Our automation group fits out test and assembly lines, and needs a long belt-driven linear actuator on a rail track to shuttle heavy carts. Carts are pushed by hand today, which takes two people and stops them in the wrong place.

The carts exist. Flanged steel wheels carry them on ASCE 40 rail, 914 mm between the heads. Strikers over the rails stand 1,000 mm apart, 40 mm above the rail heads. A drive tongue, 10 mm across the track and 40 mm along it, hangs from the deck outside the strikers, 211 mm from the one at the drive end. We cut it to the depth you ask; it wanders 5 mm sideways and vertically. No cable may travel with the cart. A cart at full speed must be stopped at either end even if the drive keeps pushing. The plant supplies cabinet and servo amplifier. Exposed metal is earthed to IEC 60204-1.

Our machine shop turns, mills and cuts gears. It can't mill anything longer than 500 mm, and it can't grind gear teeth.

| Need | Target or limit |
|---|---|
| Volume | 30 a year |
| Axis length | 18 m, with at least 14 m between limit switches |
| Cart, speed | 1,134 kg, 1.4 m/s |
| Pull | 3.2 kN all day, 11.1 kN peak |
| Stopping place | repeats within ±2 mm |
| Floor space | 22 x 1.4 m |
| Height under the cart's deck | 100 mm above rail heads |
| Installed mass | 1.7 t |
| Longest piece through the door | 7 m |
| Pulley bearings | 10,000 running hours |
| Belt change | two fitters, one shift, track in place |
| Servo amplifier | 400 V, for a motor of 4.7 kW |
| Air | 5 to 40 °C, indoors |
| Cost | €24,000 in parts and shop time, without cart and cabinet |

## Design

**What the cart asks of the drive**

The rails bear the weight, so the actuator only pushes and pulls. Three cases size it:

- Running: 3.2 kN at 1.4 m/s, which is 4.5 kW at the belt.
- Peak: 11.1 kN for a moment, at any place on the track.
- Runaway: the cart and the moving drive parts count as about 1,314 kg (estimate), so they bring 1,314 x 1.4² / 2 = 1.29 kJ. A drive still pushing at peak adds 11.1 kN x 0.1 m = 1.11 kJ over a 100 mm stop.

**Where 22 kN of belt tension goes**

No strand may go slack at peak, so each is tensioned to 11.1 kN. The two strands together pull the end pulleys toward each other with 22.2 kN.

| Choice | Taken | Alternative | Why it loses |
|---|---|---|---|
| Tension path | a beam between the pulleys | each pulley on its own floor post | 22.2 kN at 118 mm height puts 2.6 kN m on each post's anchors |
| Motor | fixed at one end | on the cart | its cable would travel |
| Take-up | at the belt's clamped ends, 11.1 kN | a sliding idler | it would slide 70 mm under 22.2 kN |
| Belt, 50 wide | 8 mm pitch, 35-tooth pulley, 89 mm | 20 mm pitch, least pulley 18 teeth, 115 mm | peak torque rises from 495 to 636 N m |
| Gearing | 10:1 | direct drive | the motor itself would have to give 495 N m |

The beam is 80 x 98 mm, with about 1,700 mm² of metal: 22,200 / 1,700 = 13 MPa. The working strand runs in an open channel on top and the return strand in a passage inside. The door limits pieces to 7 m, so the beam is three lengths of 6 m. Splice bars fit closely in its side slots and line the lengths up. Nothing on it needs long milling.

**Belt, pulleys and the take-up**

One turn is 35 x 8 = 280 mm. Seventeen teeth are in mesh, and the peak puts 11,100 / 17 = 653 N on each. I choose hard cast polyurethane with carbon cords. I estimate its teeth at 15.5 kN when loaded seldom and 8 kN in running; the supplier must confirm both.

At 11.1 kN the belt stretches 11,100 / 3,000,000 x 35,950 = 133 mm. The beam's shortening brings the take-up to 140 mm. Two M8 jack screws draw a pair of steel blocks together, each holding one belt end in a plate with 25 grooves. The worst strand puts 22.2 kN on a plate, or 888 N on each groove. Pretension alone keeps 444 N there for good; the supplier must confirm that the teeth don't creep.

The cart's tongue drops into a through pocket in the block on the drive pulley's strand. At least half of the changing pull thus bypasses the jack screws. The pocket leaves 6 mm of float to each side clear of its corner radii, and doesn't restrain the tongue vertically. Cut the tongue to end at the belt's line, 9 mm above the rail heads. The blocks stand 41 mm above the rail heads.

The jack screws still see about ±47 MPa at rated pull (estimate, bending included). Threads rolled before hardening have a fatigue limit of 54. That is a factor of 1.15 where 1.2 is usual, and a break lets go the tensioned belt. Theirs are therefore rolled after hardening, which costs more. I estimate their limit at 1.3 x 54 = 70 MPa, a factor of 1.5; the supplier must confirm it.

Pretension loads each pulley bearing with 11.1 kN. A 40 mm ball bearing with a 32.5 kN rating would last (32.5 / 11.1)³ = 25 million turns, or 1,400 h at 300 rpm. Cylindrical rollers of the same bore reach about 17,000 h.

**From 3,000 rpm to 1.4 m/s**

| | Needed at the motor | Given |
|---|---|---|
| Running | 3,200 x 0.0446 / (10 x 0.95) = 15 N m | 15 N m |
| Peak | 11,100 x 0.0446 / (10 x 0.95) = 52 N m | 55 N m |
| Speed | 1.4 / 0.28 x 10 x 60 = 3,000 rpm | 3,000 rpm |

One planetary stage gives 10:1 with 12, 48 and 108 teeth. Motor, gearbox, coupling and pulley share one line, which ends 666 mm from the beam's middle. The sleepers reach 585 mm on the other side, so the whole is 1.25 m wide.

The cost aim decides how the drive line is made: we buy the stator and rotor and build the housings and gearbox in our shop, instead of buying a complete servo gearmotor. This costs assembly hours and is still to be costed.

**Stopping the cart**

The limit switches trip 450 mm before the absorbers. At rated pull, helped by 0.1 kN of drag, the cart stops in 1,288 J / 3.3 kN = 390 mm, or about 442 mm with delay and belt stretch. Behind them stand hydraulic absorbers of 3.4 kJ each, one on each rail at either end. A single one would push on one side of the cart, and could skew it off the rails. The runaway case brings 2.40 kJ. With the absorbers pushed home, the cart still stops 88 mm before the glide shoes on the belt blocks would meet a pulley housing. A rubber post at the drive end is meant as the last stop for the deck. A deck that covers the tongue meets it 11 mm before the absorbers are home, so the plant must say where the deck ends, and the post must move to suit.

**A track that mustn't creep**

Ten channel sleepers carry the rails, and nine of them the beam. Ties between them hold the gauge and hang clear of the floor. Even with 1.5 t of track and the full cart on it, floor friction at 0.3 gives (1,500 + 1,134) x 9.81 x 0.3 = 7.8 kN, less than the peak. Ballast would break the mass limit, so each sleeper has holes for two M16 anchors.

**Materials and processes at 30 a year**

| Pieces | Material | Process and what it asks |
|---|---|---|
| Beam, beam clamps | 6063 | extruded; constant section, sawn and drilled or tapped |
| Motor housing | 6063 | extruded, then bored |
| Pulley housings, covers, shields, drive-line blocks | 6061 | milled or turned; the main fits in one setting where possible |
| Pulleys | 42CrMo4 | turned, hobbed, journals ground |
| Ring gear, carrier | 42CrMo4 | turned; the ring broached, so its teeth are open at both ends |
| Sun shaft, planets, pins | 16MnCr5 | turned, case-hardened; gear teeth stay as hobbed |
| Belt blocks | S235 | milled, each under 500 mm |
| Toothed plates | 42CrMo4 | milled from quenched and tempered bar |
| Glide shoes and pad | acetal | milled |
| Sleepers, ties | S235 channel | sawn, drilled |

Rails, belt, bearings, seals, coupling, absorbers, stator, rotor, switches and connectors are bought.

**Cables that stay still**

Motor power and feedback enter a box on the motor's rear shield. The far limit switch's lead lies in the beam's lower side slot; all three switch leads meet at a distributor near the drive end. Serrated washers bite through the anodising to earth the motor's housing, shields and box. There is no brake, because the axis is level. Without power, the plant's amplifier must short the windings through resistors.

The cabinet's other earth leads go to M6 terminals on the gearbox, the pulley housings and the rails. The aluminium housings and covers of pulleys and gearbox stay bare, so that their screws bond them to each other and to the beam, which stays earthed when the gearbox is off. From one length of beam to the next, cup-pointed splice screws bite through the anodising. The painted fishplates don't bond the rails. Each rail therefore has a terminal near both ends, whose serrated washer bites through the paint, and four copper leads of 6 mm², 0.7 m long with ring ends, come in the box to bridge the rail joints. The two in each line add 2 x 0.0175 x 0.7 / 6 = 0.004 ohm. These loose leads aren't drawn.

**Building and servicing it**

Lay, level and anchor the track, splice and clamp the beam, then add housings and pulleys. Thread the open belt, clamp its ends and draw them in by 140 mm. The gearbox and motor are built on the bench and fitted next; switches, absorbers, the rubber post, earth terminals and rail leads follow. For a belt change, let out the jack screws and undo the toothed plates; housings and track stay in place. The idler comes out sideways behind its cover. So does the drive pulley, but only once the gearbox and coupling are off and its key is out.

**Check against the brief**

| Target | Verdict |
|---|---|
| 30 a year | not shown: no piece needs a casting mould, but a year takes only 30 x 0.16 = 4.8 m of motor housing, and the extruder's least order must be asked |
| 18 m, 14 m between limits | met: 18.0 and 16.0 m |
| 1,134 kg at 1.4 m/s | speed met: 3,000 rpm gives 1.4 m/s; load not shown: half the weight in mid-span puts 5.56 x 2.26 / 4 = 3.1 kN m on a rail, about 53 MPa, and rail steel yields above 300, but the second joint in each rail lies near mid-span, where the two fishplates alone bear this at about 270 MPa; their supplier must confirm a yield well above that, or a sleeper must go under these joints |
| 3.2 and 11.1 kN | motor gives 11.7 kN at peak; its 3.2 kN all day has no margin, so losses and winding heat must be measured, and the motor enlarged if they are too high; belt teeth, gear teeth and jack screws to be tested, and the belt's tension at 5 and 40 °C, as the beam's growth (next row) stretches both strands and can change it by 3,000,000 x 28 / 35,950 = 2.3 kN; a strand could then go slack in the cold, so the belt must be set for 5 °C, and plates, screws and bearings worked out for 13.4 kN |
| ±2 mm | to be tested at a steady temperature, where 0.1 kN of drag gives 0.3 mm of stretch at the far end, and the pocket has 0.2 mm of play; missed there if the air swings from 5 to 40 °C, as the beam can grow by 18,000 x 0.000023 x 35 = 14 mm and takes the belt along; a switch fixed to the floor at each stopping place must correct the position there, at the cost of a lead and an input each |
| 22 x 1.4 m | met: 19.1 x 1.25 m |
| 100 mm under the deck | met: 80 mm at the absorber saddles, 41 mm at the belt blocks; within the cart's reach only the rubber post stands higher, to meet the deck |
| 1.7 t | met by estimate: about 1.5 t when summed from the pieces' sizes |
| 7 m pieces | met: rails 6.2 m |
| 10,000 h | not shown: estimate 17,000 h, but 17,000 x (11.1 / 13.4)^3.33 = 9,100 h if always at 40 °C; to be worked out for the year's temperatures, with larger bearings if it falls short |
| Belt change in a shift | to be tested |
| 400 V, 4.7 kW | met: 15 N m at 3,000 rpm is 4.7 kW; the plant must confirm 40 A for the peak |
| 40 °C air | to be tested; the encoder board may reach 107 °C, so its parts must be rated for more |
| Stop at both ends | 2.40 of 2 x 3.4 = 6.8 kJ by calculation; to be tested |
| Earthing | motor and its encoder cap, gearbox, beam and track to be tested for continuity; the anodised cap first needs serrated washers under its screws |
| €24,000 | not costed; served by the rails bearing the weight, sawn sections and our own gearbox and motor housings |

Weak spot that stays open:

- The overrun has only 8 mm in hand. The beam's 14 mm of growth can use that up at the far end, and the cart then touches the absorbers slowly. The far limit switch must move more than 6 mm toward the drive end.

Weak spot that must change:

- The stopping place is missed when the air swings from 5 to 40 °C. The floor switches that correct it wait for the plant's list of stopping places. Their number, their holders and what they sense on the cart have to be worked out from it.

The model that follows still lacks the floor switches, the cap's washers and the limit switch's new place. They must be in before the axis is released.

design.py (build123d, millimetres) builds the pieces and their assembly, and ends with product, the parts list, where each made piece names the folder of its shop programs. Its other words: bodies: what moves as one, the first standing still; joins: how the copies of a body hold; joints: a tree, each at 0 in the pose drawn; holds_by: the pair that keeps a setting, or hand, or load; flexible: thin and springy; stops: copies that meet at the end of a range; couples: gears, screws, belts and cables; cables: drawn only; order: each copy with the way it comes from, and how far; show: about six seconds of the product at work; planet: wheels on a carrier; in_place: wound, tied or threaded where it sits; yearly: how many are made in a year; spec: the ratings, loads, sizes and flows of such a product; drives: what moves each axis; tools: tool points with their payload; tolerances: datums, sizes and fits that matter, by piece. Part 1 of 4:

FILE: design.py
"""Long toothed-belt drive on a rail track: servo motor, 10:1 planetary gearbox, one 18 m axis.

x runs along the motor shaft, y along the beam, z up. Pieces of the drive line are built about their own z,
with their x toward the beam and their y up. Round outlines are corners (diameter, z) or (diameter, z, chamfer).
"""
import math
from functools import cache

from build123d import *


# ---- Threads, fits and edges
PITCH = {3: 0.5, 4: 0.7, 5: 0.8, 6: 1, 8: 1.25, 10: 1.5, 12: 1.75, 16: 2, 20: 2.5}
TAP_DRILL = {3: 2.5, 4: 3.3, 5: 4.2, 6: 5, 8: 6.8, 10: 8.5, 12: 10.2, 20: 17.5}
CLEARANCE = {3: 3.4, 4: 4.5, 5: 5.5, 6: 6.6, 8: 9, 10: 11, 12: 13.5, 16: 18, 20: 22}
COUNTERBORE = {3: 6.5, 4: 8, 5: 9, 6: 11, 8: 14.5, 10: 17}
RUN_OUT = 3  # pitches of drilled hole under a blind thread
POINT = 140  # drill point
LEAD_IN = 0.5
SLIP = 0.1  # off a spigot, H8/f7
LOCATE = 0.02  # play of the two pilots that bring the motor's shaft in line with the sun shaft
BOND = 0.04  # off a seat that is glued
PUSH = 0.02  # off a shaft end
TIGHT, HEAVY = 0.01, 0.02  # on a ball bearing's journal, k6, and on a roller bearing's, m6
SNUG, CUP_PRESS = 0.005, 0.025  # off a rolling bearing's seat, K7, and off a needle cup's, N6
PRESS = 0.04
DOWEL_OVER = 0.015  # on a dowel pin, m6
DOWEL_D, DOWEL_L, DOWEL_ROOM = 8, 20, 2
DOWEL_SLIP_D, DOWEL_POSITION = 8.1, 0.04  # a torque dowel is pressed into one piece and slips into the next, which its pilot centres; the zone of both holes
FLOAT = 0.2  # end play of a shaft between its bearings

# ---- Bought bearings, seals and rings: bore, outside, width
PULLEY_BEARING = (40, 80, 18)  # NJ208
ROLLER_RACE_D, ROLLER_D, ROLLER_RIB, ROLLERS = 49.5, 11, 2.2, 14
OUTPUT_BEARING = (45, 75, 16)  # 6009
INPUT_BEARING = (35, 72, 17)  # 6207, also the motor's front bearing
TAIL_BEARING = (25, 52, 15)  # 6205
NEEDLE_BEARING = (20, 26, 20)  # HK2020
PULLEY_SEAT_D, OUTPUT_SEAT_D, INPUT_SEAT_D, TAIL_SEAT_D = (size[1] - SNUG for size in (PULLEY_BEARING, OUTPUT_BEARING, INPUT_BEARING, TAIL_BEARING))
NEEDLE_SEAT_D = NEEDLE_BEARING[1] - CUP_PRESS
OUTPUT_SEAL, INPUT_SEAL, MOTOR_SEAL = (45, 75, 8), (40, 62, 7), (35, 52, 7)  # DIN 3760
SHIM = (20, 28, 1)  # DIN 988
# circlips: groove diameter, groove width, thickness, ring width, lug height
PIN_CLIP, SUN_CLIP, CARRIER_CLIP = (19, 1.3, 1.2, 2.6, 4), (33, 1.6, 1.5, 3.9, 5.6), (42.5, 1.85, 1.75, 4.7, 6.7)  # DIN 471
INPUT_CLIP, OUTPUT_CLIP = (75, 2.65, 2.5, 6.4, 7.8), (78, 2.65, 2.5, 6.6, 7.8)  # DIN 472
KEY_W, KEY_H, KEY_L, KEY_SEAT, KEY_END = 12, 8, 36, 5, 3  # DIN 6885 A

# ---- Track
RAIL_H, RAIL_FOOT, RAIL_HEAD, RAIL_WEB = 89, 89, 48, 10  # ASCE 40
FOOT_DEPTH, HEAD_DEPTH, FISHING = 16, 26, math.tan(math.radians(13))
GAUGE = 914
RAIL_X = (GAUGE + RAIL_HEAD) / 2
RAIL_L, RAIL_GAP, RAIL_START, LENGTHS = 6200, 4, 370, 3
RAIL_JOINTS = [RAIL_START + k * (RAIL_L + RAIL_GAP) - RAIL_GAP / 2 for k in range(1, LENGTHS)]
RAIL_END = RAIL_START + LENGTHS * (RAIL_L + RAIL_GAP) - RAIL_GAP
FISH_L, FISH_IN, FISH_OUT, FISH_BOLT = 500, 10, 22, 16
FISH_HOLES, FISH_Z = (-192, -65, 65, 192), (FOOT_DEPTH + RAIL_H - HEAD_DEPTH) / 2
TERMINAL_D, TERMINAL_L, TERMINAL_THREAD, TERMINAL_Y = 6, 10, 12, (290, RAIL_L - 290)  # for earth leads; on the rails they stand clear of the fishplates
CLIP_NOSE, CLIP_BOLT_AT, CLIP_HEEL, CLIP_H, CLIP_L, CLIP_BOLT = 28, 66, 88, 18, 44, 12
SLEEPER_L, SLEEPER_W, SLEEPER_H = 1170, 280, 65
SLEEPER_WALL, TIE_WALL = 10, 8
BEAM_SLEEPER_Y = [490, *[2520 + 2260 * k for k in range(7)], 17700]
SLEEPER_Y = [*BEAM_SLEEPER_Y, 18700]  # the last bears the rails alone
SLEEPER_CLIP_Y = 105
TIE_W, TIE_H = 110, 30
TIE_Y = (925, 2125, 2795, 4465, 5765, 6815, 8385, 9655, 10955, 12245, 13555, 14855, 16455, 17300)
TIE_HOLES = [(side * (RAIL_X + way * CLIP_BOLT_AT), 0) for side in (-1, 1) for way in (-1, 1)]
SLEEPER_HOLES = [(side * (RAIL_X - CLIP_BOLT_AT), SLEEPER_CLIP_Y) for side in (-1, 1)]
ANCHOR, ANCHOR_HOLES = 16, [(x, SLEEPER_CLIP_Y) for x in (-555, 555)]  # the site levels each sleeper on shims and pulls it down with two floor anchors
SADDLE_W, SADDLE_TOP, SADDLE_CHEEK = 90, 22, 66  # the cart's stop, square, at the rail's end
SADDLE_SLOT, SADDLE_ROOM, SADDLE_MOUTH = 49, 23.6, 24  # its T-slot hooks under the rail's head
SADDLE_Y, SADDLE_OFF = RAIL_START + SADDLE_W / 2, (SADDLE_SLOT - RAIL_HEAD) / 2
SADDLE_SCREWS, SADDLE_SCREW_Z = (-25, 25), -14
SADDLE_PIN_D, SADDLE_PIN_Y, SADDLE_PIN_Z = 16, FISH_HOLES[2] - RAIL_GAP / 2 - SADDLE_W / 2, FISH_Z - RAIL_H  # through the rail's first fishplate hole
BUFFER_D, BUFFER_H, BUFFER_X = 90, 142, -14
POST_D, POST_H, POST_SCREW = 60, 120, 20  # the steel in the rubber sleeve
# Shock absorbers take the cart at full speed, with the drive still pushing: one on each rail at either end. The buffer behind one of them then stops the cart's deck
ABSORBER_D, ABSORBER_PITCH, ABSORBER_L, ABSORBER_STROKE = 64, 2, 191, 100
PLUNGER_D, PLUNGER_GUIDED, PLUNGER_HEAD_D, PLUNGER_HEAD_L = 19, 38, 48, 25
RING_NUT_D, RING_NUT_T, RING_NUT_SLOT = 76, 9.5, (5, 7)
ABSORBER_SADDLE_TOP, ABSORBER_Z, ABSORBER_HOLE, ABSORBER_FRONT = 80, 40, 64.5, SADDLE_W / 2 + 50
NEAR_ABSORBER_Y, FAR_ABSORBER_Y = RAIL_START + FISH_HOLES[3] - RAIL_GAP / 2, RAIL_END + FISH_HOLES[1] + RAIL_GAP / 2  # pinned in fishplate holes
CART_L = 1000  # between the strikers of the user's cart
CART_RUN = FAR_ABSORBER_Y - NEAR_ABSORBER_Y - 2 * (ABSORBER_FRONT + PLUNGER_HEAD_L) - CART_L  # with the absorbers pushed home

# ---- Belt and pulleys: high-torque form 8MGT, heights from the pulley's axis
BELT_PITCH, BELT_W, BELT_T, PULLEY_TEETH = 8, 50, 5.9, 35
TOOTH_H, TOOTH_R, TOOTH_FLANK = 3.4, 2, 20
PITCH_R = PULLEY_TEETH * BELT_PITCH / (2 * math.pi)
LAND_R = PITCH_R - 0.8
BACK_R = LAND_R - TOOTH_H + BELT_T
PULLEY_D, PULLEY_W, BEARING_X = 87.5, 51, 28
RIM_D, RIM_T, RIM_FLARE, RIM_HUB_D = 94, 1.5, 0.5, 50  # the flanges that track the belt
PULLEY_FORM = dict(module=2.5, teeth=PULLEY_TEETH, shift=-0.15, backlash=1.1, pressure_angle=20)  # the gap of an 8MGT form hob, 5.3 wide and 3.5 deep, with involute flanks
JOURNAL_END = BEARING_X + PULLEY_BEARING[2]
TOOTHED_REACH = 850  # further from a pulley the belt is drawn at its full thickness, without the gaps

# ---- Beam: x across, heights from the pulley's axis
BEAM_W, BEAM_H, BEAM_L, BEAM_WALL, BEAM_BASE = 80, 98, 6000, 2, 2.5
BEAM_BOTTOM = -53
BEAM_TOP = BEAM_BOTTOM + BEAM_H
AXIS_Z = SLEEPER_H - BEAM_BOTTOM
CHANNEL_W, CHANNEL_FLOOR = 72, 34.2
PASSAGE_W, PASSAGE_ROOF, PASSAGE_RIB = 54, -37, 6
SLOT_Z, SLOT_OPEN, SLOT_LIP, SLOT_DEEP, SLOT_W = (-26, 18), 8.2, 4.5, 12.2, 16.2  # T-slot 8
PORT_X, PORT_Z, PORT_BOSS, PORT_SLIT, PORT_DEPTH = 18, 28, 6.5, 3.2, 24  # screw ports for M8
PORTS = [(x, z) for x in (-PORT_X, PORT_X) for z in (-PORT_Z, PORT_Z)]
SPLICE_L, SPLICE_W, SPLICE_T, SPLICE_THREAD, SPLICE_SCREWS = 200, 16, 6, 6, (-75, -25, 25, 75)  # they fill the slots, and so line the lengths up
CLAMP_L, CLAMP_W, CLAMP_NOSE, CLAMP_NOSE_H, CLAMP_HEEL, CLAMP_RELIEF, CLAMP_SCREW_X, CLAMP_GAP = 50, 30, 4, 7, 6, 1, 11, 0.3
CLAMP_SEAT = SLOT_Z[0] - SLOT_OPEN / 2 - BEAM_BOTTOM
CLAMP_H = CLAMP_SEAT + CLAMP_NOSE_H
CLAMP_HOLES = [(side * (BEAM_W / 2 + CLAMP_SCREW_X), 0) for side in (-1, 1)]

# ---- Pulley housings
HOUSING_L, HOUSING_H, HOUSING_W, HOUSING_R = 140, 106, 80, 2
CAVITY_D, CAVITY_DEPTH = 96, 68
TUNNEL_Y, TUNNEL_H, TUNNEL_W, TUNNEL_DEPTH = 43.5, 10, 55, 60
BEAM_SCREW_GRIP = 15
PLUG_D, PLUG_PITCH, PLUG_L = 16, 1.5, 10  # DIN 906
COVER_T, COVER_SPIGOT, BEARING_RELIEF_D, BEARING_RELIEF = 10, 12, 70, 1.5
COVER_SCREWS, COVER_THREAD = [(x, y) for x in (-58, 58) for y in (-43, 43)], 12
MOUNT_SCREWS, MOUNT_THREAD = [(x, y) for x in (-46, 46) for y in (-42, 42)], 14
TORQUE_DOWELS = [(53, 22), (-53, -22)]  # in each joint from the housing to the gearbox
BEARING_PROUD = JOURNAL_END - HOUSING_W / 2  # the outer ring centres the adapter
BEAM_START = HOUSING_L / 2
BEAM_END = BEAM_START + LENGTHS * BEAM_L
BEAM_JOINTS = [BEAM_START + k * BEAM_L for k in range(1, LENGTHS)]
IDLER_Y = BEAM_END + HOUSING_L / 2

# ---- Tensioner: z from the belt's land. Each block is a tail over one end of the belt, and a lug; its y runs from the tail's tip to the lug.
# The body holds the strand that comes straight from the drive pulley, so that its changing pull goes to the cart, and not through the jack screws.
# It is drawn tensioned to the peak pull, so that no strand ever goes slack. That takes 140 of the jack screws' stroke
# (the belt's stretch, and 7 as the beam shortens); they let it out by 162 from here, and take up 10 more. Their nuts lock them against the body
PEAK_PULL, BELT_STIFFNESS = 11100, 3e6  # newtons
BLOCK_W, BLOCK_R, BLOCK_FOOT, TAIL_TOP, LUG_TOP = 70, 2, -3.5, 7.9, 33
JACK_L, BODY_L, JACK_GAP = 250, 340, 18
BODY_Y = 222
JACK_Y = BODY_Y + BODY_L + JACK_GAP + JACK_L
GRIP_L, LUG_AT = 200, 206  # twenty-five teeth hold each end of the belt
RECESS_W, RECESS_ROOF = 50.6, 2.4  # pinches the belt's back by 0.1
PLATE_BACK, TEETH_W, GROOVE_DEPTH = -8.5, 50, -BLOCK_FOOT
HOOK_AT, HOOK_L, HOOK_TOP, HOOK_PLAY = 216, 16, 3.4, 0.2  # the plate's two hooks lie in the lug, and take the belt's pull off the screws
PLATE_L = HOOK_AT + HOOK_L
GROOVES = [BELT_PITCH * (k + 0.5) for k in range(GRIP_L // BELT_PITCH)]
SKIRT_X = (-29.5, 29.5)  # screws stand beside the belt
PLATE_SCREW_STEP, PLATE_SINK = 30, 4.3
PLATE_SCREWS = [(x, y) for x in SKIRT_X for y in range(PLATE_SCREW_STEP // 2, GRIP_L, PLATE_SCREW_STEP)]
JACK_X, JACK_Z, JACK_SCREW_L, JACK_THREAD = (-25, 25), 17, 240, 24
JACK_ROOM_W, JACK_ROOM_FLOOR = 10, 11  # open slots, which show when the screws have their full thread
GUIDE_D, GUIDE_L, GUIDE_Z, GUIDE_SEAT = 20, 240, 19, 40  # bears the moment between belt and jack screws
# the cart drives through a tongue, 10 x 40, that hangs down to the belt's line: it floats 6 to each side, up and down
CART_Y, TONGUE_ROOM, TONGUE_ROOM_R = 260, (34, 40.2), 6
SHOE_W, SHOE_L, SHOE_R, SHOE_SOLE, SHOE_RAMP = 71.4, 50, 4, -9.5, 1.5  # the ramps ride over the beam's joints
SHOE_ROOF_W, SHOE_LAP, SHOE_LAP_T, SHOE_TUNNEL_W, SHOE_TUNNEL_ROOF = 68, 20, 5, 54, 3.5
SHOE_TOP, SHOE_SCREWS = TAIL_TOP + SHOE_LAP_T, [(x, SHOE_LAP / 2) for x in (-19, 19)]
PAD_L, PAD_SINK, PAD_THREAD = 40, 4.3, 10  # bears the tensioner's middle
PAD_T, PAD_Y, PAD_SCREWS = BLOCK_FOOT - SHOE_SOLE, BODY_L - PAD_L / 2, [(x, 0) for x in SKIRT_X]
BELT_START, BELT_END = JACK_Y - GRIP_L, 2 * IDLER_Y + PULLEY_TEETH * BELT_PITCH + BODY_Y + GRIP_L
BELT_STRETCH = PEAK_PULL / BELT_STIFFNESS * (BELT_END - BELT_START - 2 * GRIP_L)
BELT_CUT = BELT_PITCH * round((BELT_END - BELT_START - BELT_STRETCH) / BELT_PITCH)
TRAVEL = (BEAM_START - BODY_Y + SHOE_L, BEAM_END - JACK_Y - SHOE_L)  # the shoes meet the housings only while no cart is fitted
# a limit trips a braking distance at rated pull, with delay and belt stretch, before the cart meets an absorber; the flag covers it from there on
OVERRUN, HOME_AT = 450, 60
LIMIT_AT = OVERRUN + ABSORBER_STROKE + (TRAVEL[1] - TRAVEL[0] - CART_RUN) / 2
FLAG_T, FLAG_L, FLAG_STEP, FLAG_TOP, FLAG_SHELF, FLAG_FOOT, FLAG_BEND = 1, 640, 8, 25, 8.5, -40, 1
FLAG_AT, FLAG_SCREWS, FLAG_SCREW_Z = 300, (0, -80), 19
FLAG_Y = BODY_Y + FLAG_AT

# ---- Switches, on the left side of the beam: x along it, y up from the lower slot
HOLDER_L, HOLDER_LOW, HOLDER_HIGH, HOLDER_T, HOLDER_R = 52, -10, 26, 6, 4
HOLDER_SCREWS, SWITCH_SCREWS = [(-15, 0), (15, 0)], [(-5.5, 19), (5.5, 19)]
SWITCH_W, SWITCH_LOW, SWITCH_HIGH, SWITCH_T, LEAD_OUT = 20, 14, 46, 10, 13
SENSING_D, SENSING_AT, SENSING_MARK = 14, 38, 0.2  # the sensing face looks at the flag, 2 away
NEAR_LIMIT, FAR_LIMIT = FLAG_Y - FLAG_L / 2 + TRAVEL[0] + LIMIT_AT, FLAG_Y + FLAG_L / 2 + TRAVEL[1] - LIMIT_AT
SWITCH_Y = [NEAR_LIMIT, NEAR_LIMIT + HOME_AT, FAR_LIMIT]
HUB_BOX_Y, HUB_BOX_L, HUB_BOX_LOW, HUB_BOX_HIGH, HUB_BOX_T = 600, 80, -24, 12, 20
HUB_BOX_SCREWS, LANES = [(-28, 0), (28, 0)], (4, -6, -16)
NUT_L, NUT_END, NUT_W, NUT_T = 22, 8, 13.5, 6.4  # T-slot nut 8

# ---- Drive line: where each piece begins, from the middle of the beam
ADAPTER_L, SPACER_L, FLANGE_L, RING_L, INPUT_L, BELL_L = 78, 42, 45, 83, 65, 59
FRONT_L, BARREL_L, REAR_L, CAP_L = 18, 160, 47, 29
ADAPTER_X = HOUSING_W / 2
SPACER_X = ADAPTER_X + ADAPTER_L
FLANGE_X = SPACER_X + SPACER_L
RING_X = FLANGE_X + FLANGE_L
INPUT_X = RING_X + RING_L
BELL_X = INPUT_X + INPUT_L
MOTOR_X = BELL_X + BELL_L
BARREL_X = MOTOR_X + FRONT_L
REAR_X = BARREL_X + BARREL_L
CAP_X = REAR_X + REAR_L

# ---- Coupling and its blocks
COUPLING_X, COUPLING_D, HUB_L, JAW_GAP, JAW_L, JAWS, JAW_ANGLE = 52, 82, 41, 22, 20, 4, 28
COUPLING_END = COUPLING_X + 2 * HUB_L + JAW_GAP
HUB_SCREW_AT, HUB_SCREW_OFF, HUB_SCREW_SEAT, HUB_SLIT = 20, 28, 12, 2.5
SHAFT_D = 40
ADAPTER_W, ADAPTER_R = 124, 30
ADAPTER_WALL, GAP_SEAL_D, COUPLING_ROOM = 11, 41, 90  # the narrow gap keeps the bearing's grease in
PILOT_D, PILOT_L, PILOT_DEPTH = 100, 3, 3.5
ACCESS_D, ACCESS_L = 11, 20  # a key passes, a finger doesn't
ADAPTER_ACCESS = COUPLING_X + HUB_SCREW_AT - ADAPTER_X
SPACER_ACCESS = COUPLING_END - HUB_SCREW_AT - SPACER_X
SPACER_W, SPACER_R, SPACER_SINK = 146, 2, 12
CORNER_SCREWS, CORNER_THREAD = [(x, y) for x in (-61, 61) for y in (-61, 61)], 20

# ---- Gearbox
MODULE, SUN_TEETH, PLANET_TEETH, PLANETS, SHIFT, BACKLASH = 1.25, 12, 48, 3, 0.4, 0.08
RING_TEETH = SUN_TEETH + 2 * PLANET_TEETH
RATIO = 1 + RING_TEETH / SUN_TEETH
PLANET_R = MODULE * (SUN_TEETH + PLANET_TEETH) / 2
SUN_FORM = dict(module=MODULE, teeth=SUN_TEETH, shift=SHIFT, backlash=BACKLASH, pressure_angle=20)
PLANET_FORM = dict(module=MODULE, teeth=PLANET_TEETH, shift=-SHIFT, backlash=BACKLASH, pressure_angle=20)
RING_FORM = dict(module=MODULE, teeth=RING_TEETH, shift=-SHIFT, backlash=-BACKLASH, pressure_angle=20)
SUN_D, PLANET_D = MODULE * (SUN_TEETH + 2 + 2 * SHIFT), MODULE * (PLANET_TEETH + 2 - 2 * SHIFT)
RING_TIP_D, RING_ROOT_D = MODULE * (RING_TEETH - 1.4 - 2 * SHIFT), MODULE * (RING_TEETH + 2.5 - 2 * SHIFT)  # short tips clear the planets' root fillets
FLANGE_W, FLANGE_R, GEARBOX_D, GEARBOX_BORE = 190, 2, 180, 142
FLANGE_SPIGOT, BOSS_D, BOSS_END = 6, 110, 80
OUTPUT_SEAL_X, OUTPUT_BEARING_X = FLANGE_X + 4, (FLANGE_X + 18, FLANGE_X + BOSS_END - OUTPUT_BEARING[2])
OUTPUT_GROOVES = (OUTPUT_BEARING_X[0] + OUTPUT_BEARING[2] - FLANGE_X, OUTPUT_BEARING_X[1] - OUTPUT_CLIP[1] - FLANGE_X)
TIE_CIRCLE, TIE_THREAD, TIE_SINK = 160, 18, 9  # the screws that hold the gearbox together
DOWEL_AT = (0, -TIE_CIRCLE / 2)
GREASE_PLUG_D, GREASE_PLUG_PITCH, GREASE_PLUG_L, GREASE_PLUG_SINK = 10, 1, 8, 0.5  # DIN 906
GREASE_Z, GREASE_THREAD, GREASE_WAYS = 28, 11, ((1, 0, 0), (0, -1, 0))  # filled with flowing gear grease, NLGI 00, up to the plug behind; drained below
CARRIER_X = COUPLING_END - HUB_L
CARRIER_D, CARRIER_T, CARRIER_SHOULDER_D, CARRIER_SHOULDER = 110, 17, 54, 2
CARRIER_JOURNAL = FLANGE_X + BOSS_END - CARRIER_X
CARRIER_L = CARRIER_JOURNAL + CARRIER_SHOULDER + CARRIER_T
CARRIER_GROOVE = OUTPUT_BEARING_X[0] - CARRIER_CLIP[1] - CARRIER_X
FACE_W, PLANET_PLAY = 22, 0.2
GEAR_X = CARRIER_X + CARRIER_L + SHIM[2]
PIN_SEAT_D, PIN_SEAT, PIN_L = 18, 16, 27
PIN_GROOVE = FACE_W + 2 * SHIM[2]
RING_FACE = (GEAR_X - RING_X - 1, GEAR_X - RING_X + FACE_W + 1)
INPUT_FLANGE, INPUT_NECK_D, NECK_CHAMFER, INPUT_SPIGOT, INPUT_RECESS_D = 20, 140, 2, 4, 110
INPUT_BEARING_Z, INPUT_SEAL_Z, INPUT_THROAT_D, INPUT_THROAT_END, HUB_ROOM_D = 26, 46, 50, 57, 80
BELL_D, BELL_NECK, BELL_BORE, BELL_SPIGOT = 136, 39, 72, 4
BELL_CIRCLE, BELL_GRIP, BELL_THREAD, BELL_ACCESS_D = 106, 20, 17, 10
BELL_SPOT_D, BELL_SPOT_X = 14, 60  # spot faces, on which the access holes start square
SUN_FACE, SUN_RUN_OUT, SUN_NECK_D, SUN_NECK_END, SUN_HUB_D, SUN_HUB_AT = 23, 5, 12.5, 48, 44, 84
COLLAR_D, COLLAR_AT, SUN_L, SUN_BORE_DEPTH, SUN_SLIT, SUN_SLIT_DEPTH = 66, 112, 136, 44, 2, 34
COLLAR_SCREWS, COLLAR_SEAT, COLLAR_NOTCH, COLLAR_SCREW_Z = (-24, 24), 9, 16, (COLLAR_AT + SUN_L) / 2
COLLAR_FLAT = 29.5  # from the axis; it balances the notches on the other side
SUN_BEARING_Z = INPUT_X + INPUT_BEARING_Z - GEAR_X
BELL_ACCESS = GEAR_X + COLLAR_SCREW_Z - BELL_X

# ---- Motor: IEC flange 130 j6 on a 165 circle, shaft 32 k6 x 58
MOTOR_W, MOTOR_R, MOTOR_PILOT_D, MOTOR_PILOT, MOTOR_CIRCLE, MOTOR_SHAFT_D, MOTOR_SHAFT_L = 155, 10, 130, 3.5, 165, 32, 58
FLUTE_AT, FLUTE_R, BARREL_R = 48, 10, 3
STATOR_D, STATOR_BORE, STACK_L, STATOR_Z, END_TURNS, WINDING_D, STATOR_SLOTS = 135, 80, 90, 35, 18, 126, 12
STATOR_SEAT_D = STATOR_D + 0.25  # a glue film thick enough to follow the warm housing
STATOR_GROOVE_W, STATOR_GROOVE_DEPTH, STATOR_SCREWS = 6.2, 2, (STATOR_Z + 20, STATOR_Z + STACK_L - 20)  # two set screws in its groove key the stack and earth it
ROTOR_D, ROTOR_BORE, ROTOR_POLES = 78.4, 40, 10
BARREL_BORE, SHIELD_SPIGOT, FRONT_BOSS_D, FRONT_BEARING_Z = 130, 4, 92, 9
SHIELD_SCREWS, SHIELD_THREAD, SHIELD_SINK = [(x, y) for x in (-68, 68) for y in (-30, 30)], 16, 7
EYES = [(37, 67), (-37, 118)]
REAR_W, REAR_FLAT = 150, 33
LEAD_ROOM_D, TAIL_BOSS_D, LEAD_ROOM_DEPTH, TAIL_BEARING_Z, TAIL_THROAT_D = 120, 70, 20, 8, 40
ENCODER_ROOM_D, ENCODER_FLOOR, STANDOFF_L, STANDOFF_THREAD = 76, 29, 25, 7
POWER_HOLE, SIGNAL_HOLE = (14, 12), (10, 36)  # diameter, place
SHAFT_COLLAR_D, SHAFT_COLLAR, TAIL_D, TAIL_END = 48, 10, 12, 51
MAGNET_D, MAGNET_T, MAGNET_SEAT = 6, 3, 2.5
BOARD_D, BOARD_T, BOARD_CIRCLE, BOARD_HOLE, BOARD_PLUG_Y = 68, 1.6, 60, 3.2, 18
BOARD_X = REAR_X + ENCODER_FLOOR + STANDOFF_L
CAP_D, CAP_FLANGE_D, CAP_FLANGE, CAP_BORE, CAP_END, CAP_SPIGOT, CAP_CIRCLE, CAP_THREAD = 76, 98, 11, 70, 4, 2, 86, 11
BOX_W, BOX_H, BOX_R, BOX_ROOM, BOX_ROOM_R, BOX_ROOF, BOX_SINK = 66, 38, 4, (38, 42), 6, 6, 6
BOX_SCREWS, BOX_THREAD = [(x, y) for x in (-17, 17) for y in (-27, 27)], 10
SOCKET_D, SOCKET_H, SOCKET_FLANGE, SOCKET_FLANGE_T, SOCKET_HOLE, SOCKET_PINS_R, SOCKET_TAILS = 38, 35, 42, 4, 30, 8, 12  # size 1.5 servo socket
SOCKET_SCREWS = [(x, y) for x in (-16, 16) for y in (-16, 16)]
FEEDBACK_Z, FEEDBACK_THREAD, FEEDBACK_PITCH = 19, 16, 1.5  # M12 socket
EARTH_AT, EARTH_WASHER, TAG_T = (0, -13), (4.3, 8, 0.5), 0.8  # in the connector box; the washer bites through the anodising
SLEEVE_WALL, SLEEVE_PROUD = 0.7, 1  # line the leads' holes
SHIELD_WASHER, BOX_WASHER = (6.4, 10, 0.7), (4.3, 7, 0.5)  # they bite likewise, and the threads are bare: housing, flange and box are earthed
LABEL_SIZE, LABEL_Z = (46, 26, 0.5), 76  # rating plates

# ---- Catalogue units
NEEDLE_BEARING_BORE = 20  # shaft diameter, inside the needles
NEEDLE_BEARING_OD = 26  # outside diameter, once pressed in
NEEDLE_BEARING_L = 20  # width
NEEDLE_BEARING_NEEDLE = 2  # needle diameter
NEEDLE_BEARING_N = 26  # needles
NEEDLE_BEARING_WALL = 1.0  # cup wall
EYE_BOLT_D = 8  # thread, major diameter
EYE_BOLT_PITCH = 1.25  # thread pitch
EYE_BOLT_L = 13  # thread length below the collar
EYE_BOLT_COLLAR = 20  # collar diameter
EYE_BOLT_E = 6  # collar height
EYE_BOLT_OUTER = 36  # ring, outer diameter
EYE_BOLT_INNER = 20  # ring, inner diameter
EYE_BOLT_H = 36  # from the seat to the ring's top
HEXAGON_STANDOFF_MALE_M = 3  # both threads, major diameter
HEXAGON_STANDOFF_MALE_PITCH = 0.5  # thread pitch
HEXAGON_STANDOFF_MALE_L = 25  # length of the hexagon, the height that it gives
HEXAGON_STANDOFF_MALE_STUD = 6  # stud length
HEXAGON_STANDOFF_MALE_AF = 5.5  # width across flats
HEXAGON_STANDOFF_MALE_DEPTH = 6  # female thread depth
CIRCULAR_CONNECTOR_SPOTS = [(-1.077, 2.96), (-2.728, 1.575), (-3.102, -0.547), (-2.025, -2.413), (-0.0, -3.15), (2.025, -2.413), (3.102, -0.547), (2.728, 1.575), (1.077, 2.96), (0.0, 1.2), (-1.039, -0.6), (1.039, -0.6)]  # contacts' places, x and y
CIRCULAR_CONNECTOR_PIND = 0.76  # pin diameter of the plug
CIRCULAR_CONNECTOR_KEYS = [90]  # keyways round the insert, only indicated
CIRCULAR_CONNECTOR_RIBS = []  # ribs round the insert in place of keyways (B), only indicated
CIRCULAR_CONNECTOR_KEYW = 0.9  # width of keyway or rib, only indicated
CIRCULAR_CONNECTOR_MATE = 12  # inner thread, which takes the screw of a cable plug with pins, pitch 1 mm
CIRCULAR_CONNECTOR_CORE = 8.4  # insert diameter
CIRCULAR_CONNECTOR_DEEP = 9  # depth of the room for the plug
CIRCULAR_CONNECTOR_THREAD = 16  # thread in the panel
CIRCULAR_CONNECTOR_FACE = 4  # front end above the seat
CIRCULAR_CONNECTOR_TAIL = 15  # housing behind the seat
CIRCULAR_CONNECTOR_CUP = 4  # length of the solder ends
CIRCULAR_CONNECTOR_L = 23  # length overall
CIRCULAR_CONNECTOR_FLANGE = 20  # flange diameter
CIRCULAR_CONNECTOR_FZ = 0  # where the flange begins
CIRCULAR_CONNECTOR_FT = 4  # flange thickness


def ring_of(diameter, count, start=0):
    return [(diameter / 2 * math.cos(a), diameter / 2 * math.sin(a)) for a in (math.radians(start + 360 * k / count) for k in range(count))]


TIE_SCREWS, BELL_SCREWS, MOTOR_SCREWS = ring_of(TIE_CIRCLE, 8, 22.5), ring_of(BELL_CIRCLE, 4, 45), ring_of(MOTOR_CIRCLE, 4, 45)
PIN_HOLES, BOARD_SCREWS, CAP_SCREWS = ring_of(2 * PLANET_R, PLANETS), ring_of(BOARD_CIRCLE, 3, 30), ring_of(CAP_CIRCLE, 4, 45)
SOCKET_PINS = ring_of(2 * SOCKET_PINS_R, 6)
UP, DOWN = (Align.CENTER, Align.CENTER, Align.MIN), (Align.CENTER, Align.CENTER, Align.MAX)


# ---- Sketches and features that several pieces share
def chamfered(corners):
    """The (diameter, z) points of a round outline, with its chamfers."""
    points = []
    for k, (d, z, *size) in enumerate(corners):
        for other in (corners[k - 1], corners[(k + 1) % len(corners)]) if size else ():
            share = size[0] / math.hypot((other[0] - d) / 2, other[1] - z)
            points.append((d + (other[0] - d) * share, z + (other[1] - z) * share))
        points += [] if size else [(d, z)]
    return points


def half_section(corners):
    with BuildSketch(Plane.XZ) as section:
        Polygon(*[(d / 2, z) for d, z in chamfered(corners)], align=None)
    return section.sketch


def bore(*corners):
    """Cuts a stepped bore, whose outline begins and ends in the faces that it opens."""
    revolve(half_section([(0, corners[0][1]), *corners, (0, corners[-1][1])]), Axis.Z, mode=Mode.SUBTRACT)


def mouth(d, z, way):
    """The corners of a lead-in at z, for a bore that runs on toward way."""
    return [(d + 2 * LEAD_IN, z), (d, z + way * LEAD_IN)][::way]


def spigot(d, z, length):
    revolve(half_section([(0, z), (d, z), (d, z + length, LEAD_IN), (0, z + length)]), Axis.Z)


def ring_groove(inner, outer, z, width):
    revolve(half_section([(inner, z), (outer, z), (outer, z + width), (inner, z + width)]), Axis.Z, mode=Mode.SUBTRACT)


def top(z):
    return Plane.XY.offset(z)


def under(z):
    return Plane((0, 0, z), (1, 0, 0), (0, 0, -1))


def facing(normal, points):
    """Places whose z points along the normal."""
    return [Location(Plane(p, z_dir=normal)) for p in points]


def on_top(points, z):
    return facing((0, 0, 1), [(x, y, z) for x, y in points])


def beneath(points, z):
    return facing((0, 0, -1), [(x, y, z) for x, y in points])


def holes(places, d, depth):
    with Locations(*places):
        Cylinder(d / 2, depth, align=DOWN, mode=Mode.SUBTRACT)


def drilled(places, d, depth):
    """Blind holes that end in the drill's point."""
    holes(places, d, depth)
    with Locations(*[p * Location((0, 0, -depth), (180, 0, 0)) for p in places]):
        Cone(d / 2, 0, d / 2 / math.tan(math.radians(POINT / 2)), align=UP, mode=Mode.SUBTRACT)


def tapped(places, size, depth):
    drilled(places, TAP_DRILL[size], depth + RUN_OUT * PITCH[size])
    holes(places, size, depth)


def counterbored(places, size, sink, depth):
    holes(places, CLEARANCE[size], depth)
    holes(places, COUNTERBORE[size], sink)


def half_tooth(form, r):
    """Half the angle that an involute tooth takes at the radius r."""
    m, z, a = form["module"], form["teeth"], math.radians(form["pressure_angle"])
    b = math.acos(min(1, m * z / 2 * math.cos(a) / r))
    return (math.pi / 2 + 2 * form["shift"] * math.tan(a) - form["backlash"] / m) / z + math.tan(a) - a - math.tan(b) + b


def tooth_gaps(form, outside, z, inner=False):
    """All gaps of a wheel, or of an inner ring, with a tooth on +x."""
    m, teeth = form["module"], form["teeth"]
    low = RING_TIP_D / 2 - 0.2 if inner else m * (teeth / 2 - 1.25 + form["shift"])
    high = outside / 2 + (0 if inner else 0.05)
    base = max(low, m * teeth / 2 * math.cos(math.radians(form["pressure_angle"])))

    def flank(r, side):
        a = side * (half_tooth(form, r) if inner else math.pi / teeth - half_tooth(form, r))
        return r * math.cos(a), r * math.sin(a)

    with BuildSketch() as gap:
        with BuildLine():
            for side in (-1, 1):
                ThreePointArc(flank(base, side), flank((base + high) / 2, side), flank(high, side))
                if base > low:
                    Line(flank(low, side), flank(base, side))
            for r in (low, high):
                ThreePointArc(flank(r, -1), (r, 0), flank(r, 1))
        make_face()
    with BuildSketch(top(z)) as gaps:
        with PolarLocations(0, teeth, 180 / teeth):
            add(gap.sketch)
    return gaps.sketch


def keyway(z):
    """The key's seat in a shaft end, on -x, with its middle at z."""
    with BuildSketch(Plane((KEY_SEAT - SHAFT_D / 2, 0, z), (0, 0, 1), (-1, 0, 0))) as seat:
        SlotOverall(KEY_L, KEY_W)
    extrude(seat.sketch, KEY_SEAT, mode=Mode.SUBTRACT)


# ---- Track
def foot_top(x):
    return FOOT_DEPTH - FISHING * x


def head_under(x):
    return RAIL_H - HEAD_DEPTH + FISHING * x


RAIL_TERMINALS = facing((1, 0, 0), [(RAIL_WEB / 2, y, FISH_Z) for y in TERMINAL_Y])


def make_rail():
    half = [(RAIL_FOOT / 2, 0), (RAIL_FOOT / 2, foot_top(RAIL_FOOT / 2)), (RAIL_WEB / 2, foot_top(RAIL_WEB / 2)), (RAIL_WEB / 2, head_under(RAIL_WEB / 2)), (RAIL_HEAD / 2, head_under(RAIL_HEAD / 2)), (RAIL_HEAD / 2, RAIL_H)]
    with BuildPart() as rail:
        with BuildSketch(Plane.XZ) as section:
            Polygon(*half, *[(-x, z) for x, z in half[::-1]], align=None)
            fillet([v for v in section.vertices() if abs(v.X) < RAIL_WEB], 5)
            fillet(section.vertices().group_by(Axis.Y)[-1], 8)
        extrude(amount=-RAIL_L)
        ends = [y - RAIL_GAP / 2 if y > 0 else RAIL_L + RAIL_GAP / 2 + y for y in FISH_HOLES]
        holes(facing((1, 0, 0), [(RAIL_WEB, y, FISH_Z) for y in ends]), CLEARANCE[FISH_BOLT], 2 * RAIL_WEB)
        holes(RAIL_TERMINALS, TERMINAL_D, RAIL_WEB)
    return rail.part


def make_fishplate():
    with BuildPart() as plate:
        with BuildSketch(Plane.XZ):
            Polygon((FISH_IN, foot_top(FISH_IN)), (FISH_OUT, foot_top(FISH_OUT)), (FISH_OUT, head_under(FISH_OUT)), (FISH_IN, head_under(FISH_IN)), align=None)
        extrude(amount=FISH_L / 2, both=True)
        holes(facing((1, 0, 0), [(FISH_OUT, y, FISH_Z) for y in FISH_HOLES]), CLEARANCE[FISH_BOLT], FISH_OUT)
    return plate.part


def make_rail_clip():
    toe = RAIL_FOOT / 2 + 0.2
    with BuildPart() as clip:
        with BuildSketch(Plane.XZ) as section:
            Polygon((CLIP_NOSE, foot_top(CLIP_NOSE)), (toe, foot_top(toe)), (toe, 0), (CLIP_HEEL, 0), (CLIP_HEEL, CLIP_H), (CLIP_NOSE, CLIP_H), align=None)
            fillet(section.vertices().group_by(Axis.Y)[-1], 5)
        extrude(amount=CLIP_L / 2, both=True)
        holes(on_top([(CLIP_BOLT_AT, 0)], CLIP_H), CLEARANCE[CLIP_BOLT], CLIP_H)
    return clip.part


def channel(width, height, wall):
    """A steel channel across the track, its back up at z = 0."""
    with BuildSketch(Plane.YZ) as section:
        Rectangle(width, height, align=(Align.CENTER, Align.MAX))
        with Locations((0, -wall)):
            Rectangle(width - 2 * wall, height, align=(Align.CENTER, Align.MAX), mode=Mode.SUBTRACT)
    return section.sketch


def make_tie():
    with BuildPart() as tie:
        extrude(channel(TIE_W, TIE_H, TIE_WALL), SLEEPER_L / 2, both=True)
        holes(on_top(TIE_HOLES, 0), CLEARANCE[CLIP_BOLT], TIE_WALL)
    return tie.part


def make_sleeper():
    with BuildPart() as sleeper:
        extrude(channel(SLEEPER_W, SLEEPER_H, SLEEPER_WALL), SLEEPER_L / 2, both=True)
        holes(on_top(SLEEPER_HOLES, 0), CLEARANCE[CLIP_BOLT], SLEEPER_WALL)
        holes(on_top(ANCHOR_HOLES, 0), CLEARANCE[ANCHOR], SLEEPER_WALL)
        holes(on_top(CLAMP_HOLES, 0), 10, SLEEPER_WALL)
    return sleeper.part


def rail_saddle(height, pin_y):
    """z = 0 lies on the rail's head. The lips keep it from tipping, and the pin from sliding."""
    half = SADDLE_W / 2
    with BuildSketch(top(-SADDLE_CHEEK)) as outline:
        RectangleRounded(SADDLE_W, SADDLE_W, BLOCK_R)
    extrude(outline.sketch, SADDLE_CHEEK + height)
    Box(SADDLE_MOUTH, SADDLE_W, SADDLE_CHEEK, align=DOWN, mode=Mode.SUBTRACT)
    Box(SADDLE_SLOT, SADDLE_W, SADDLE_ROOM, align=DOWN, mode=Mode.SUBTRACT)
    holes(facing((-1, 0, 0), [(-half, y, SADDLE_SCREW_Z) for y in SADDLE_SCREWS]), 10, half)
    holes(facing((-1, 0, 0), [(-half, pin_y, SADDLE_PIN_Z)]), SADDLE_PIN_D, SADDLE_W)


def make_stop_saddle():
    with BuildPart() as saddle:
        rail_saddle(SADDLE_TOP, SADDLE_PIN_Y)
        holes(on_top([(BUFFER_X, 0)], SADDLE_TOP), POST_SCREW, SADDLE_TOP)
    return saddle.part


def make_absorber_saddle():
    with BuildPart() as saddle:
        rail_saddle(ABSORBER_SADDLE_TOP, 0)
        holes(facing((0, 1, 0), [(0, SADDLE_W / 2, ABSORBER_Z)]), ABSORBER_HOLE, SADDLE_W)
    return saddle.part


def make_absorber():
    """z = 0 is its front, on which the plunger's head comes home."""
    rod, room = PLUNGER_D + SLIP, ABSORBER_STROKE + PLUNGER_GUIDED + 2
    with BuildPart() as absorber:
        revolve(half_section([(0, -ABSORBER_L), (ABSORBER_D, -ABSORBER_L, 1.5), (ABSORBER_D, 0, 1.5), (rod, 0), (rod, -room), (0, -room)]), Axis.Z)
    return absorber.part


def make_absorber_plunger():
    with BuildPart() as plunger:
        revolve(half_section([(0, -PLUNGER_GUIDED), (PLUNGER_D, -PLUNGER_GUIDED), (PLUNGER_D, ABSORBER_STROKE), (PLUNGER_HEAD_D, ABSORBER_STROKE),
                              (PLUNGER_HEAD_D, ABSORBER_STROKE + PLUNGER_HEAD_L, 2), (0, ABSORBER_STROKE + PLUNGER_HEAD_L)]), Axis.Z)
    return plunger.part


def make_ring_nut():
    with BuildPart() as nut:
        revolve(half_section([(ABSORBER_D, 0), (RING_NUT_D, 0, LEAD_IN), (RING_NUT_D, RING_NUT_T, LEAD_IN), (ABSORBER_D, RING_NUT_T)]), Axis.Z)
        with PolarLocations(RING_NUT_D / 2, 4, 45):  # for a hook spanner
            Box(*RING_NUT_SLOT, RING_NUT_T, align=UP, mode=Mode.SUBTRACT)
    return nut.part


def make_buffer_post():
    with BuildPart() as post:
        Cylinder(POST_D / 2, POST_H, align=UP)
        holes(on_top([(0, 0)], POST_H), CLEARANCE[POST_SCREW], POST_H)
    return post.part


def make_buffer():
    waist, inside = 0.6 * BUFFER_H, POST_D + 0.2
    with BuildPart() as buffer:
        revolve(half_section([(inside, 0, 1), (BUFFER_D, 0, 4), (BUFFER_D, waist - 2), (BUFFER_D - 4, waist), (BUFFER_D, waist + 2), (BUFFER_D, BUFFER_H, 3), (inside, BUFFER_H, 6)]), Axis.Z)
    return buffer.part


# ---- Beam
@cache
def beam_section():
    side, wall = BEAM_W / 2, BEAM_WALL
    with BuildSketch() as section:
        with Locations((0, BEAM_BOTTOM)):
            Rectangle(BEAM_W, BEAM_H, align=(Align.CENTER, Align.MIN))
        for width, low, high in ((CHANNEL_W, CHANNEL_FLOOR, BEAM_TOP), (BEAM_W - 2 * wall, PASSAGE_ROOF + wall, CHANNEL_FLOOR - wall), (BEAM_W - 2 * wall, BEAM_BOTTOM + BEAM_BASE, PASSAGE_ROOF)):
            with Locations((0, low)):  # the working strand's channel, the core, the return passage
                Rectangle(width, high - low, align=(Align.CENTER, Align.MIN), mode=Mode.SUBTRACT)
        for way in (-1, 1):
            with Locations((way * (PASSAGE_W + wall) / 2, BEAM_BOTTOM + BEAM_BASE)):  # ribs keep the return strand in line
                Rectangle(wall, PASSAGE_RIB, align=(Align.CENTER, Align.MIN))
            with Locations((way * (side - SLOT_LIP / 2), BEAM_BOTTOM)):  # the whole lip stands on this wall, which bears the clamps
                Rectangle(SLOT_LIP, SLOT_Z[0] - BEAM_BOTTOM, align=(Align.CENTER, Align.MIN))
            for z in SLOT_Z:
                with Locations((way * (side - (SLOT_DEEP + wall) / 2), z)):
                    Rectangle(SLOT_DEEP + wall, SLOT_W + 2 * wall)
                with Locations((way * (side - (SLOT_DEEP + SLOT_LIP) / 2), z)):
                    Rectangle(SLOT_DEEP - SLOT_LIP, SLOT_W, mode=Mode.SUBTRACT)
                with Locations((way * side, z)):
                    Rectangle(2 * SLOT_LIP, SLOT_OPEN, mode=Mode.SUBTRACT)
        for x, z in PORTS:  # screw ports, open toward the middle
            web = CHANNEL_FLOOR if z > 0 else PASSAGE_ROOF
            with Locations((x, (z + web) / 2)):
                Rectangle(2 * PORT_BOSS, abs(web - z))
            with Locations((x, z)):
                SlotOverall(2 * PORT_BOSS, 2 * PORT_BOSS - 1)
                Circle(TAP_DRILL[8] / 2, mode=Mode.SUBTRACT)
                Rectangle(PORT_SLIT, 2 * PORT_BOSS, align=(Align.CENTER, Align.MAX if z > 0 else Align.MIN), mode=Mode.SUBTRACT)
    return section.sketch


def make_beam():
    with BuildPart() as beam:
        extrude(beam_section(), BEAM_L, dir=(0, 0, 1))
        holes(beneath(PORTS, 0) + on_top(PORTS, BEAM_L), 8, PORT_DEPTH)
    return beam.part


def make_splice_bar():
    with BuildPart() as bar:
        Box(SPLICE_L, SPLICE_W, SPLICE_T, align=DOWN)
        holes(on_top([(x, 0) for x in SPLICE_SCREWS], 0), SPLICE_THREAD, SPLICE_T)
    return bar.part


# the nose lies in the lower side slot and the heel on the sleeper, so that the screw pulls the beam down
CLAMP_SECTION = [(-CLAMP_NOSE, CLAMP_SEAT), (CLAMP_GAP, CLAMP_SEAT), (CLAMP_GAP, CLAMP_RELIEF), (CLAMP_W - CLAMP_HEEL, CLAMP_RELIEF), (CLAMP_W - CLAMP_HEEL, 0), (CLAMP_W, 0),
                 (CLAMP_W, CLAMP_H - 8), (CLAMP_W - 8, CLAMP_H), (-CLAMP_NOSE, CLAMP_H)]

def make_beam_clamp():
    with BuildPart() as clamp:
        with BuildSketch():
            Polygon(*CLAMP_SECTION, align=None)
        extrude(amount=CLAMP_L / 2, both=True)
        holes(facing((0, 1, 0), [(CLAMP_SCREW_X, CLAMP_H, 0)]), CLEARANCE[10], CLAMP_H)
    return clamp.part


# ---- Pulleys, their housings and the belt
def housing_outline(z=0):
    with BuildSketch(top(z)) as outline:
        RectangleRounded(HOUSING_L, HOUSING_H, HOUSING_R)
    return outline.sketch


HOUSING_TERMINAL = facing((-1, 0, 0), [(-HOUSING_L / 2, 0, HOUSING_W / 2)])


def make_pulley_housing():
    middle = HOUSING_W / 2
    with BuildPart() as housing:
        extrude(housing_outline(), HOUSING_W)
        bore(*mouth(CAVITY_D, 0, 1), (CAVITY_D, CAVITY_DEPTH), *mouth(PULLEY_SEAT_D, CAVITY_DEPTH, 1), *mouth(PULLEY_SEAT_D, HOUSING_W, -1))
        with BuildSketch(Plane.YZ.offset(HOUSING_L / 2)):  # the two strands come in here
            with Locations((-TUNNEL_Y, middle), (TUNNEL_Y, middle)):
                SlotOverall(TUNNEL_W, TUNNEL_H, rotation=90)
        extrude(amount=-TUNNEL_DEPTH, mode=Mode.SUBTRACT)
        chamfer([edge for wire in housing.faces().sort_by(Axis.X)[-1].inner_wires() for edge in wire.edges()], LEAD_IN)
        front = facing((-1, 0, 0), [(-HOUSING_L / 2, z, middle + x) for x, z in PORTS])  # the beam's screws go in from the front
        counterbored(front, 8, HOUSING_L - BEAM_SCREW_GRIP, HOUSING_L)
        holes(front, PLUG_D, PLUG_L)
        tapped(beneath(COVER_SCREWS, 0), 6, COVER_THREAD)
        tapped(on_top(MOUNT_SCREWS, HOUSING_W), 8, MOUNT_THREAD)
        drilled(on_top(TORQUE_DOWELS, HOUSING_W), DOWEL_D, DOWEL_L / 2)
        tapped(HOUSING_TERMINAL, TERMINAL_D, TERMINAL_THREAD)
    return housing.part


COVER_SEAT = COVER_T - BEARING_PROUD


def make_bearing_cover():
    with BuildPart() as cover:
        extrude(housing_outline(), COVER_T)
        spigot(CAVITY_D - SLIP, COVER_T, COVER_SPIGOT)
        bore((BEARING_RELIEF_D, COVER_SEAT - BEARING_RELIEF), (BEARING_RELIEF_D, COVER_SEAT), (PULLEY_SEAT_D, COVER_SEAT), *mouth(PULLEY_SEAT_D, COVER_T + COVER_SPIGOT, -1))
        holes(beneath(COVER_SCREWS, 0), CLEARANCE[6], COVER_T)
    return cover.part


CAP_SEAT = BEARING_PROUD + FLOAT


def make_idler_cap():
    with BuildPart() as cap:
        extrude(housing_outline(), COVER_T)
        bore(*mouth(PULLEY_BEARING[1], 0, 1), (PULLEY_BEARING[1], CAP_SEAT), (BEARING_RELIEF_D, CAP_SEAT), (BEARING_RELIEF_D, CAP_SEAT + BEARING_RELIEF))
        holes(beneath(MOUNT_SCREWS, 0), CLEARANCE[8], COVER_T)
    return cap.part


JOURNAL_D = PULLEY_BEARING[0] + HEAVY
PULLEY_HALF = [(PULLEY_D, PULLEY_W / 2, LEAD_IN), (JOURNAL_D, PULLEY_W / 2)]
PULLEY_STUB = [*PULLEY_HALF, (JOURNAL_D, JOURNAL_END, 1), (0, JOURNAL_END)]
PULLEY_LEFT = [(d, -z, *c) for d, z, *c in PULLEY_STUB[::-1]]
SHAFT_END = COUPLING_X + HUB_L
IDLER_PULLEY = [*PULLEY_LEFT, *PULLEY_STUB]
DRIVE_PULLEY = [*PULLEY_LEFT, *PULLEY_HALF, (JOURNAL_D, JOURNAL_END + 1), (SHAFT_D - PUSH, JOURNAL_END + 2), (SHAFT_D - PUSH, SHAFT_END, 1), (0, SHAFT_END)]
PULLEY_KEY_Z, CARRIER_KEY_Z = SHAFT_END - KEY_END - KEY_L / 2, KEY_END + KEY_L / 2


def make_drive_pulley():
    with BuildPart() as pulley:
        revolve(half_section(DRIVE_PULLEY), Axis.Z)
        extrude(tooth_gaps(PULLEY_FORM, PULLEY_D, 0), PULLEY_W / 2, both=True, mode=Mode.SUBTRACT)
        keyway(PULLEY_KEY_Z)
    return pulley.part


def make_idler_pulley():
    with BuildPart() as pulley:
        revolve(half_section(IDLER_PULLEY), Axis.Z)
        extrude(tooth_gaps(PULLEY_FORM, PULLEY_D, 0), PULLEY_W / 2, both=True, mode=Mode.SUBTRACT)
    return pulley.part


# z = 0 lies on the pulley's side, and the bearing's inner ring holds it there
RIM_BORE, RIM_L = PULLEY_BEARING[0] + SLIP, BEARING_X - PULLEY_W / 2
PULLEY_FLANGE = [(RIM_BORE, 0, LEAD_IN), (PULLEY_D, 0), (RIM_D, RIM_FLARE), (RIM_D, RIM_T), (RIM_HUB_D, RIM_T), (RIM_HUB_D, RIM_L), (RIM_BORE, RIM_L)]


def make_pulley_flange():
    with BuildPart() as flange:
        revolve(half_section(PULLEY_FLANGE), Axis.Z)
    return flange.part


def on_belt(s, r):
    """The point s along the pitch line from the top of the drive pulley, at r from the pulleys' axes."""
    wrap = math.pi * PITCH_R
    laps, s = divmod(s, IDLER_Y + wrap)
    turn = max(0, s - IDLER_Y) / PITCH_R
    x, y = min(s, IDLER_Y) + r * math.sin(turn), r * math.cos(turn)
    return (IDLER_Y - x, -y) if laps % 2 else (x, y)


def tooth_half_width(height):
    """Of a belt's tooth, or of its groove in a toothed plate, at this height over the round tip."""
    flank = math.radians(TOOTH_FLANK)
    return TOOTH_R / math.cos(flank) + (height - TOOTH_R) * math.tan(flank)


def make_belt():
    """Open-ended: from the jack block round the idler and the drive pulley to the tensioner's body."""
    turn = math.radians(90 - TOOTH_FLANK)
    side = [(tooth_half_width(TOOTH_H), LAND_R), *[(TOOTH_R * math.sin(a), LAND_R - TOOTH_H + TOOTH_R * (1 - math.cos(a))) for a in (turn, turn / 2, 0)]]  # from root to tip
    teeth = range(BELT_START + BELT_PITCH // 2, round(BELT_END), BELT_PITCH)
    plain = {s for s in teeth if TOOTHED_REACH < on_belt(s, PITCH_R)[0] < IDLER_Y - TOOTHED_REACH}
    sides = [[on_belt(s + way * u, r) for u, r in side] for s in teeth for way in (-1, 1) if plain.isdisjoint((s, s + way * BELT_PITCH))]
    roots, tips = [on_belt(BELT_START, LAND_R), *[p[0] for p in sides], on_belt(BELT_END, LAND_R)], [p[-1] for p in sides]
    flanks = [edge for p in sides for edge in (Edge.make_line(*p[:2]), Edge.make_three_point_arc(*p[1:]))]
    lands = [Edge.make_line(a, b) for level in (roots, tips) for a, b in zip(level[::2], level[1::2]) if a != b]
    ends = [edge for s, x in ((BELT_START, IDLER_Y), (BELT_END, 0)) for edge in Wire.make_polygon([on_belt(s, LAND_R), on_belt(s, BACK_R), (x, BACK_R)], close=False).edges()]
    with BuildLine() as back:
        ThreePointArc((IDLER_Y, BACK_R), (IDLER_Y + BACK_R, 0), (IDLER_Y, -BACK_R))
        Line((IDLER_Y, -BACK_R), (0, -BACK_R))
        ThreePointArc((0, -BACK_R), (-BACK_R, 0), (0, BACK_R))
    with BuildPart() as belt:
        extrude(Face(Wire([*flanks, *lands, *ends, *back.edges()])).moved(Pos(0, 0, -BELT_W / 2)), BELT_W, dir=(0, 0, 1), clean=False)
    return belt.part


# ---- Tensioner
FROM_TIP = (Align.CENTER, Align.MIN, Align.MIN)


def clamp_block(length):
    """What jack block and body share: tail and lug, the belt's recess, and the seats of toothed plate and shoe."""
    with BuildSketch(top(BLOCK_FOOT)) as outline:
        RectangleRounded(BLOCK_W, length, BLOCK_R, align=(Align.CENTER, Align.MIN))
    extrude(outline.sketch, LUG_TOP - BLOCK_FOOT)
    with Locations((0, 0, TAIL_TOP)):
        Box(BLOCK_W, LUG_AT, LUG_TOP, align=FROM_TIP, mode=Mode.SUBTRACT)
    with Locations((0, 0, BLOCK_FOOT)):
        Box(RECESS_W, length, RECESS_ROOF - BLOCK_FOOT, align=FROM_TIP, mode=Mode.SUBTRACT)
    with Locations((0, HOOK_AT, BLOCK_FOOT)):
        Box(BLOCK_W, HOOK_L + HOOK_PLAY, HOOK_TOP + HOOK_PLAY - BLOCK_FOOT, align=FROM_TIP, mode=Mode.SUBTRACT)
    counterbored(on_top(PLATE_SCREWS, TAIL_TOP), 5, PLATE_SINK, TAIL_TOP - BLOCK_FOOT)
    holes(on_top(SHOE_SCREWS, TAIL_TOP), 5, TAIL_TOP - RECESS_ROOF)


def make_jack_block():
    with BuildPart() as block:
        clamp_block(JACK_L)
        holes(facing((0, 1, 0), [(x, JACK_L, JACK_Z) for x in JACK_X]), CLEARANCE[8], JACK_L - LUG_AT)
        holes(facing((0, 1, 0), [(0, JACK_L, GUIDE_Z)]), GUIDE_D, JACK_L - LUG_AT)
    return block.part


FLAG_HOLES = [(-BLOCK_W / 2, FLAG_AT + y, FLAG_SCREW_Z) for y in FLAG_SCREWS]
PAD_HOLES = [(x, PAD_Y + y) for x, y in PAD_SCREWS]
JACK_ROOM = (LUG_AT - JACK_ROOM_W, BODY_L - JACK_THREAD - JACK_ROOM_W / 2)
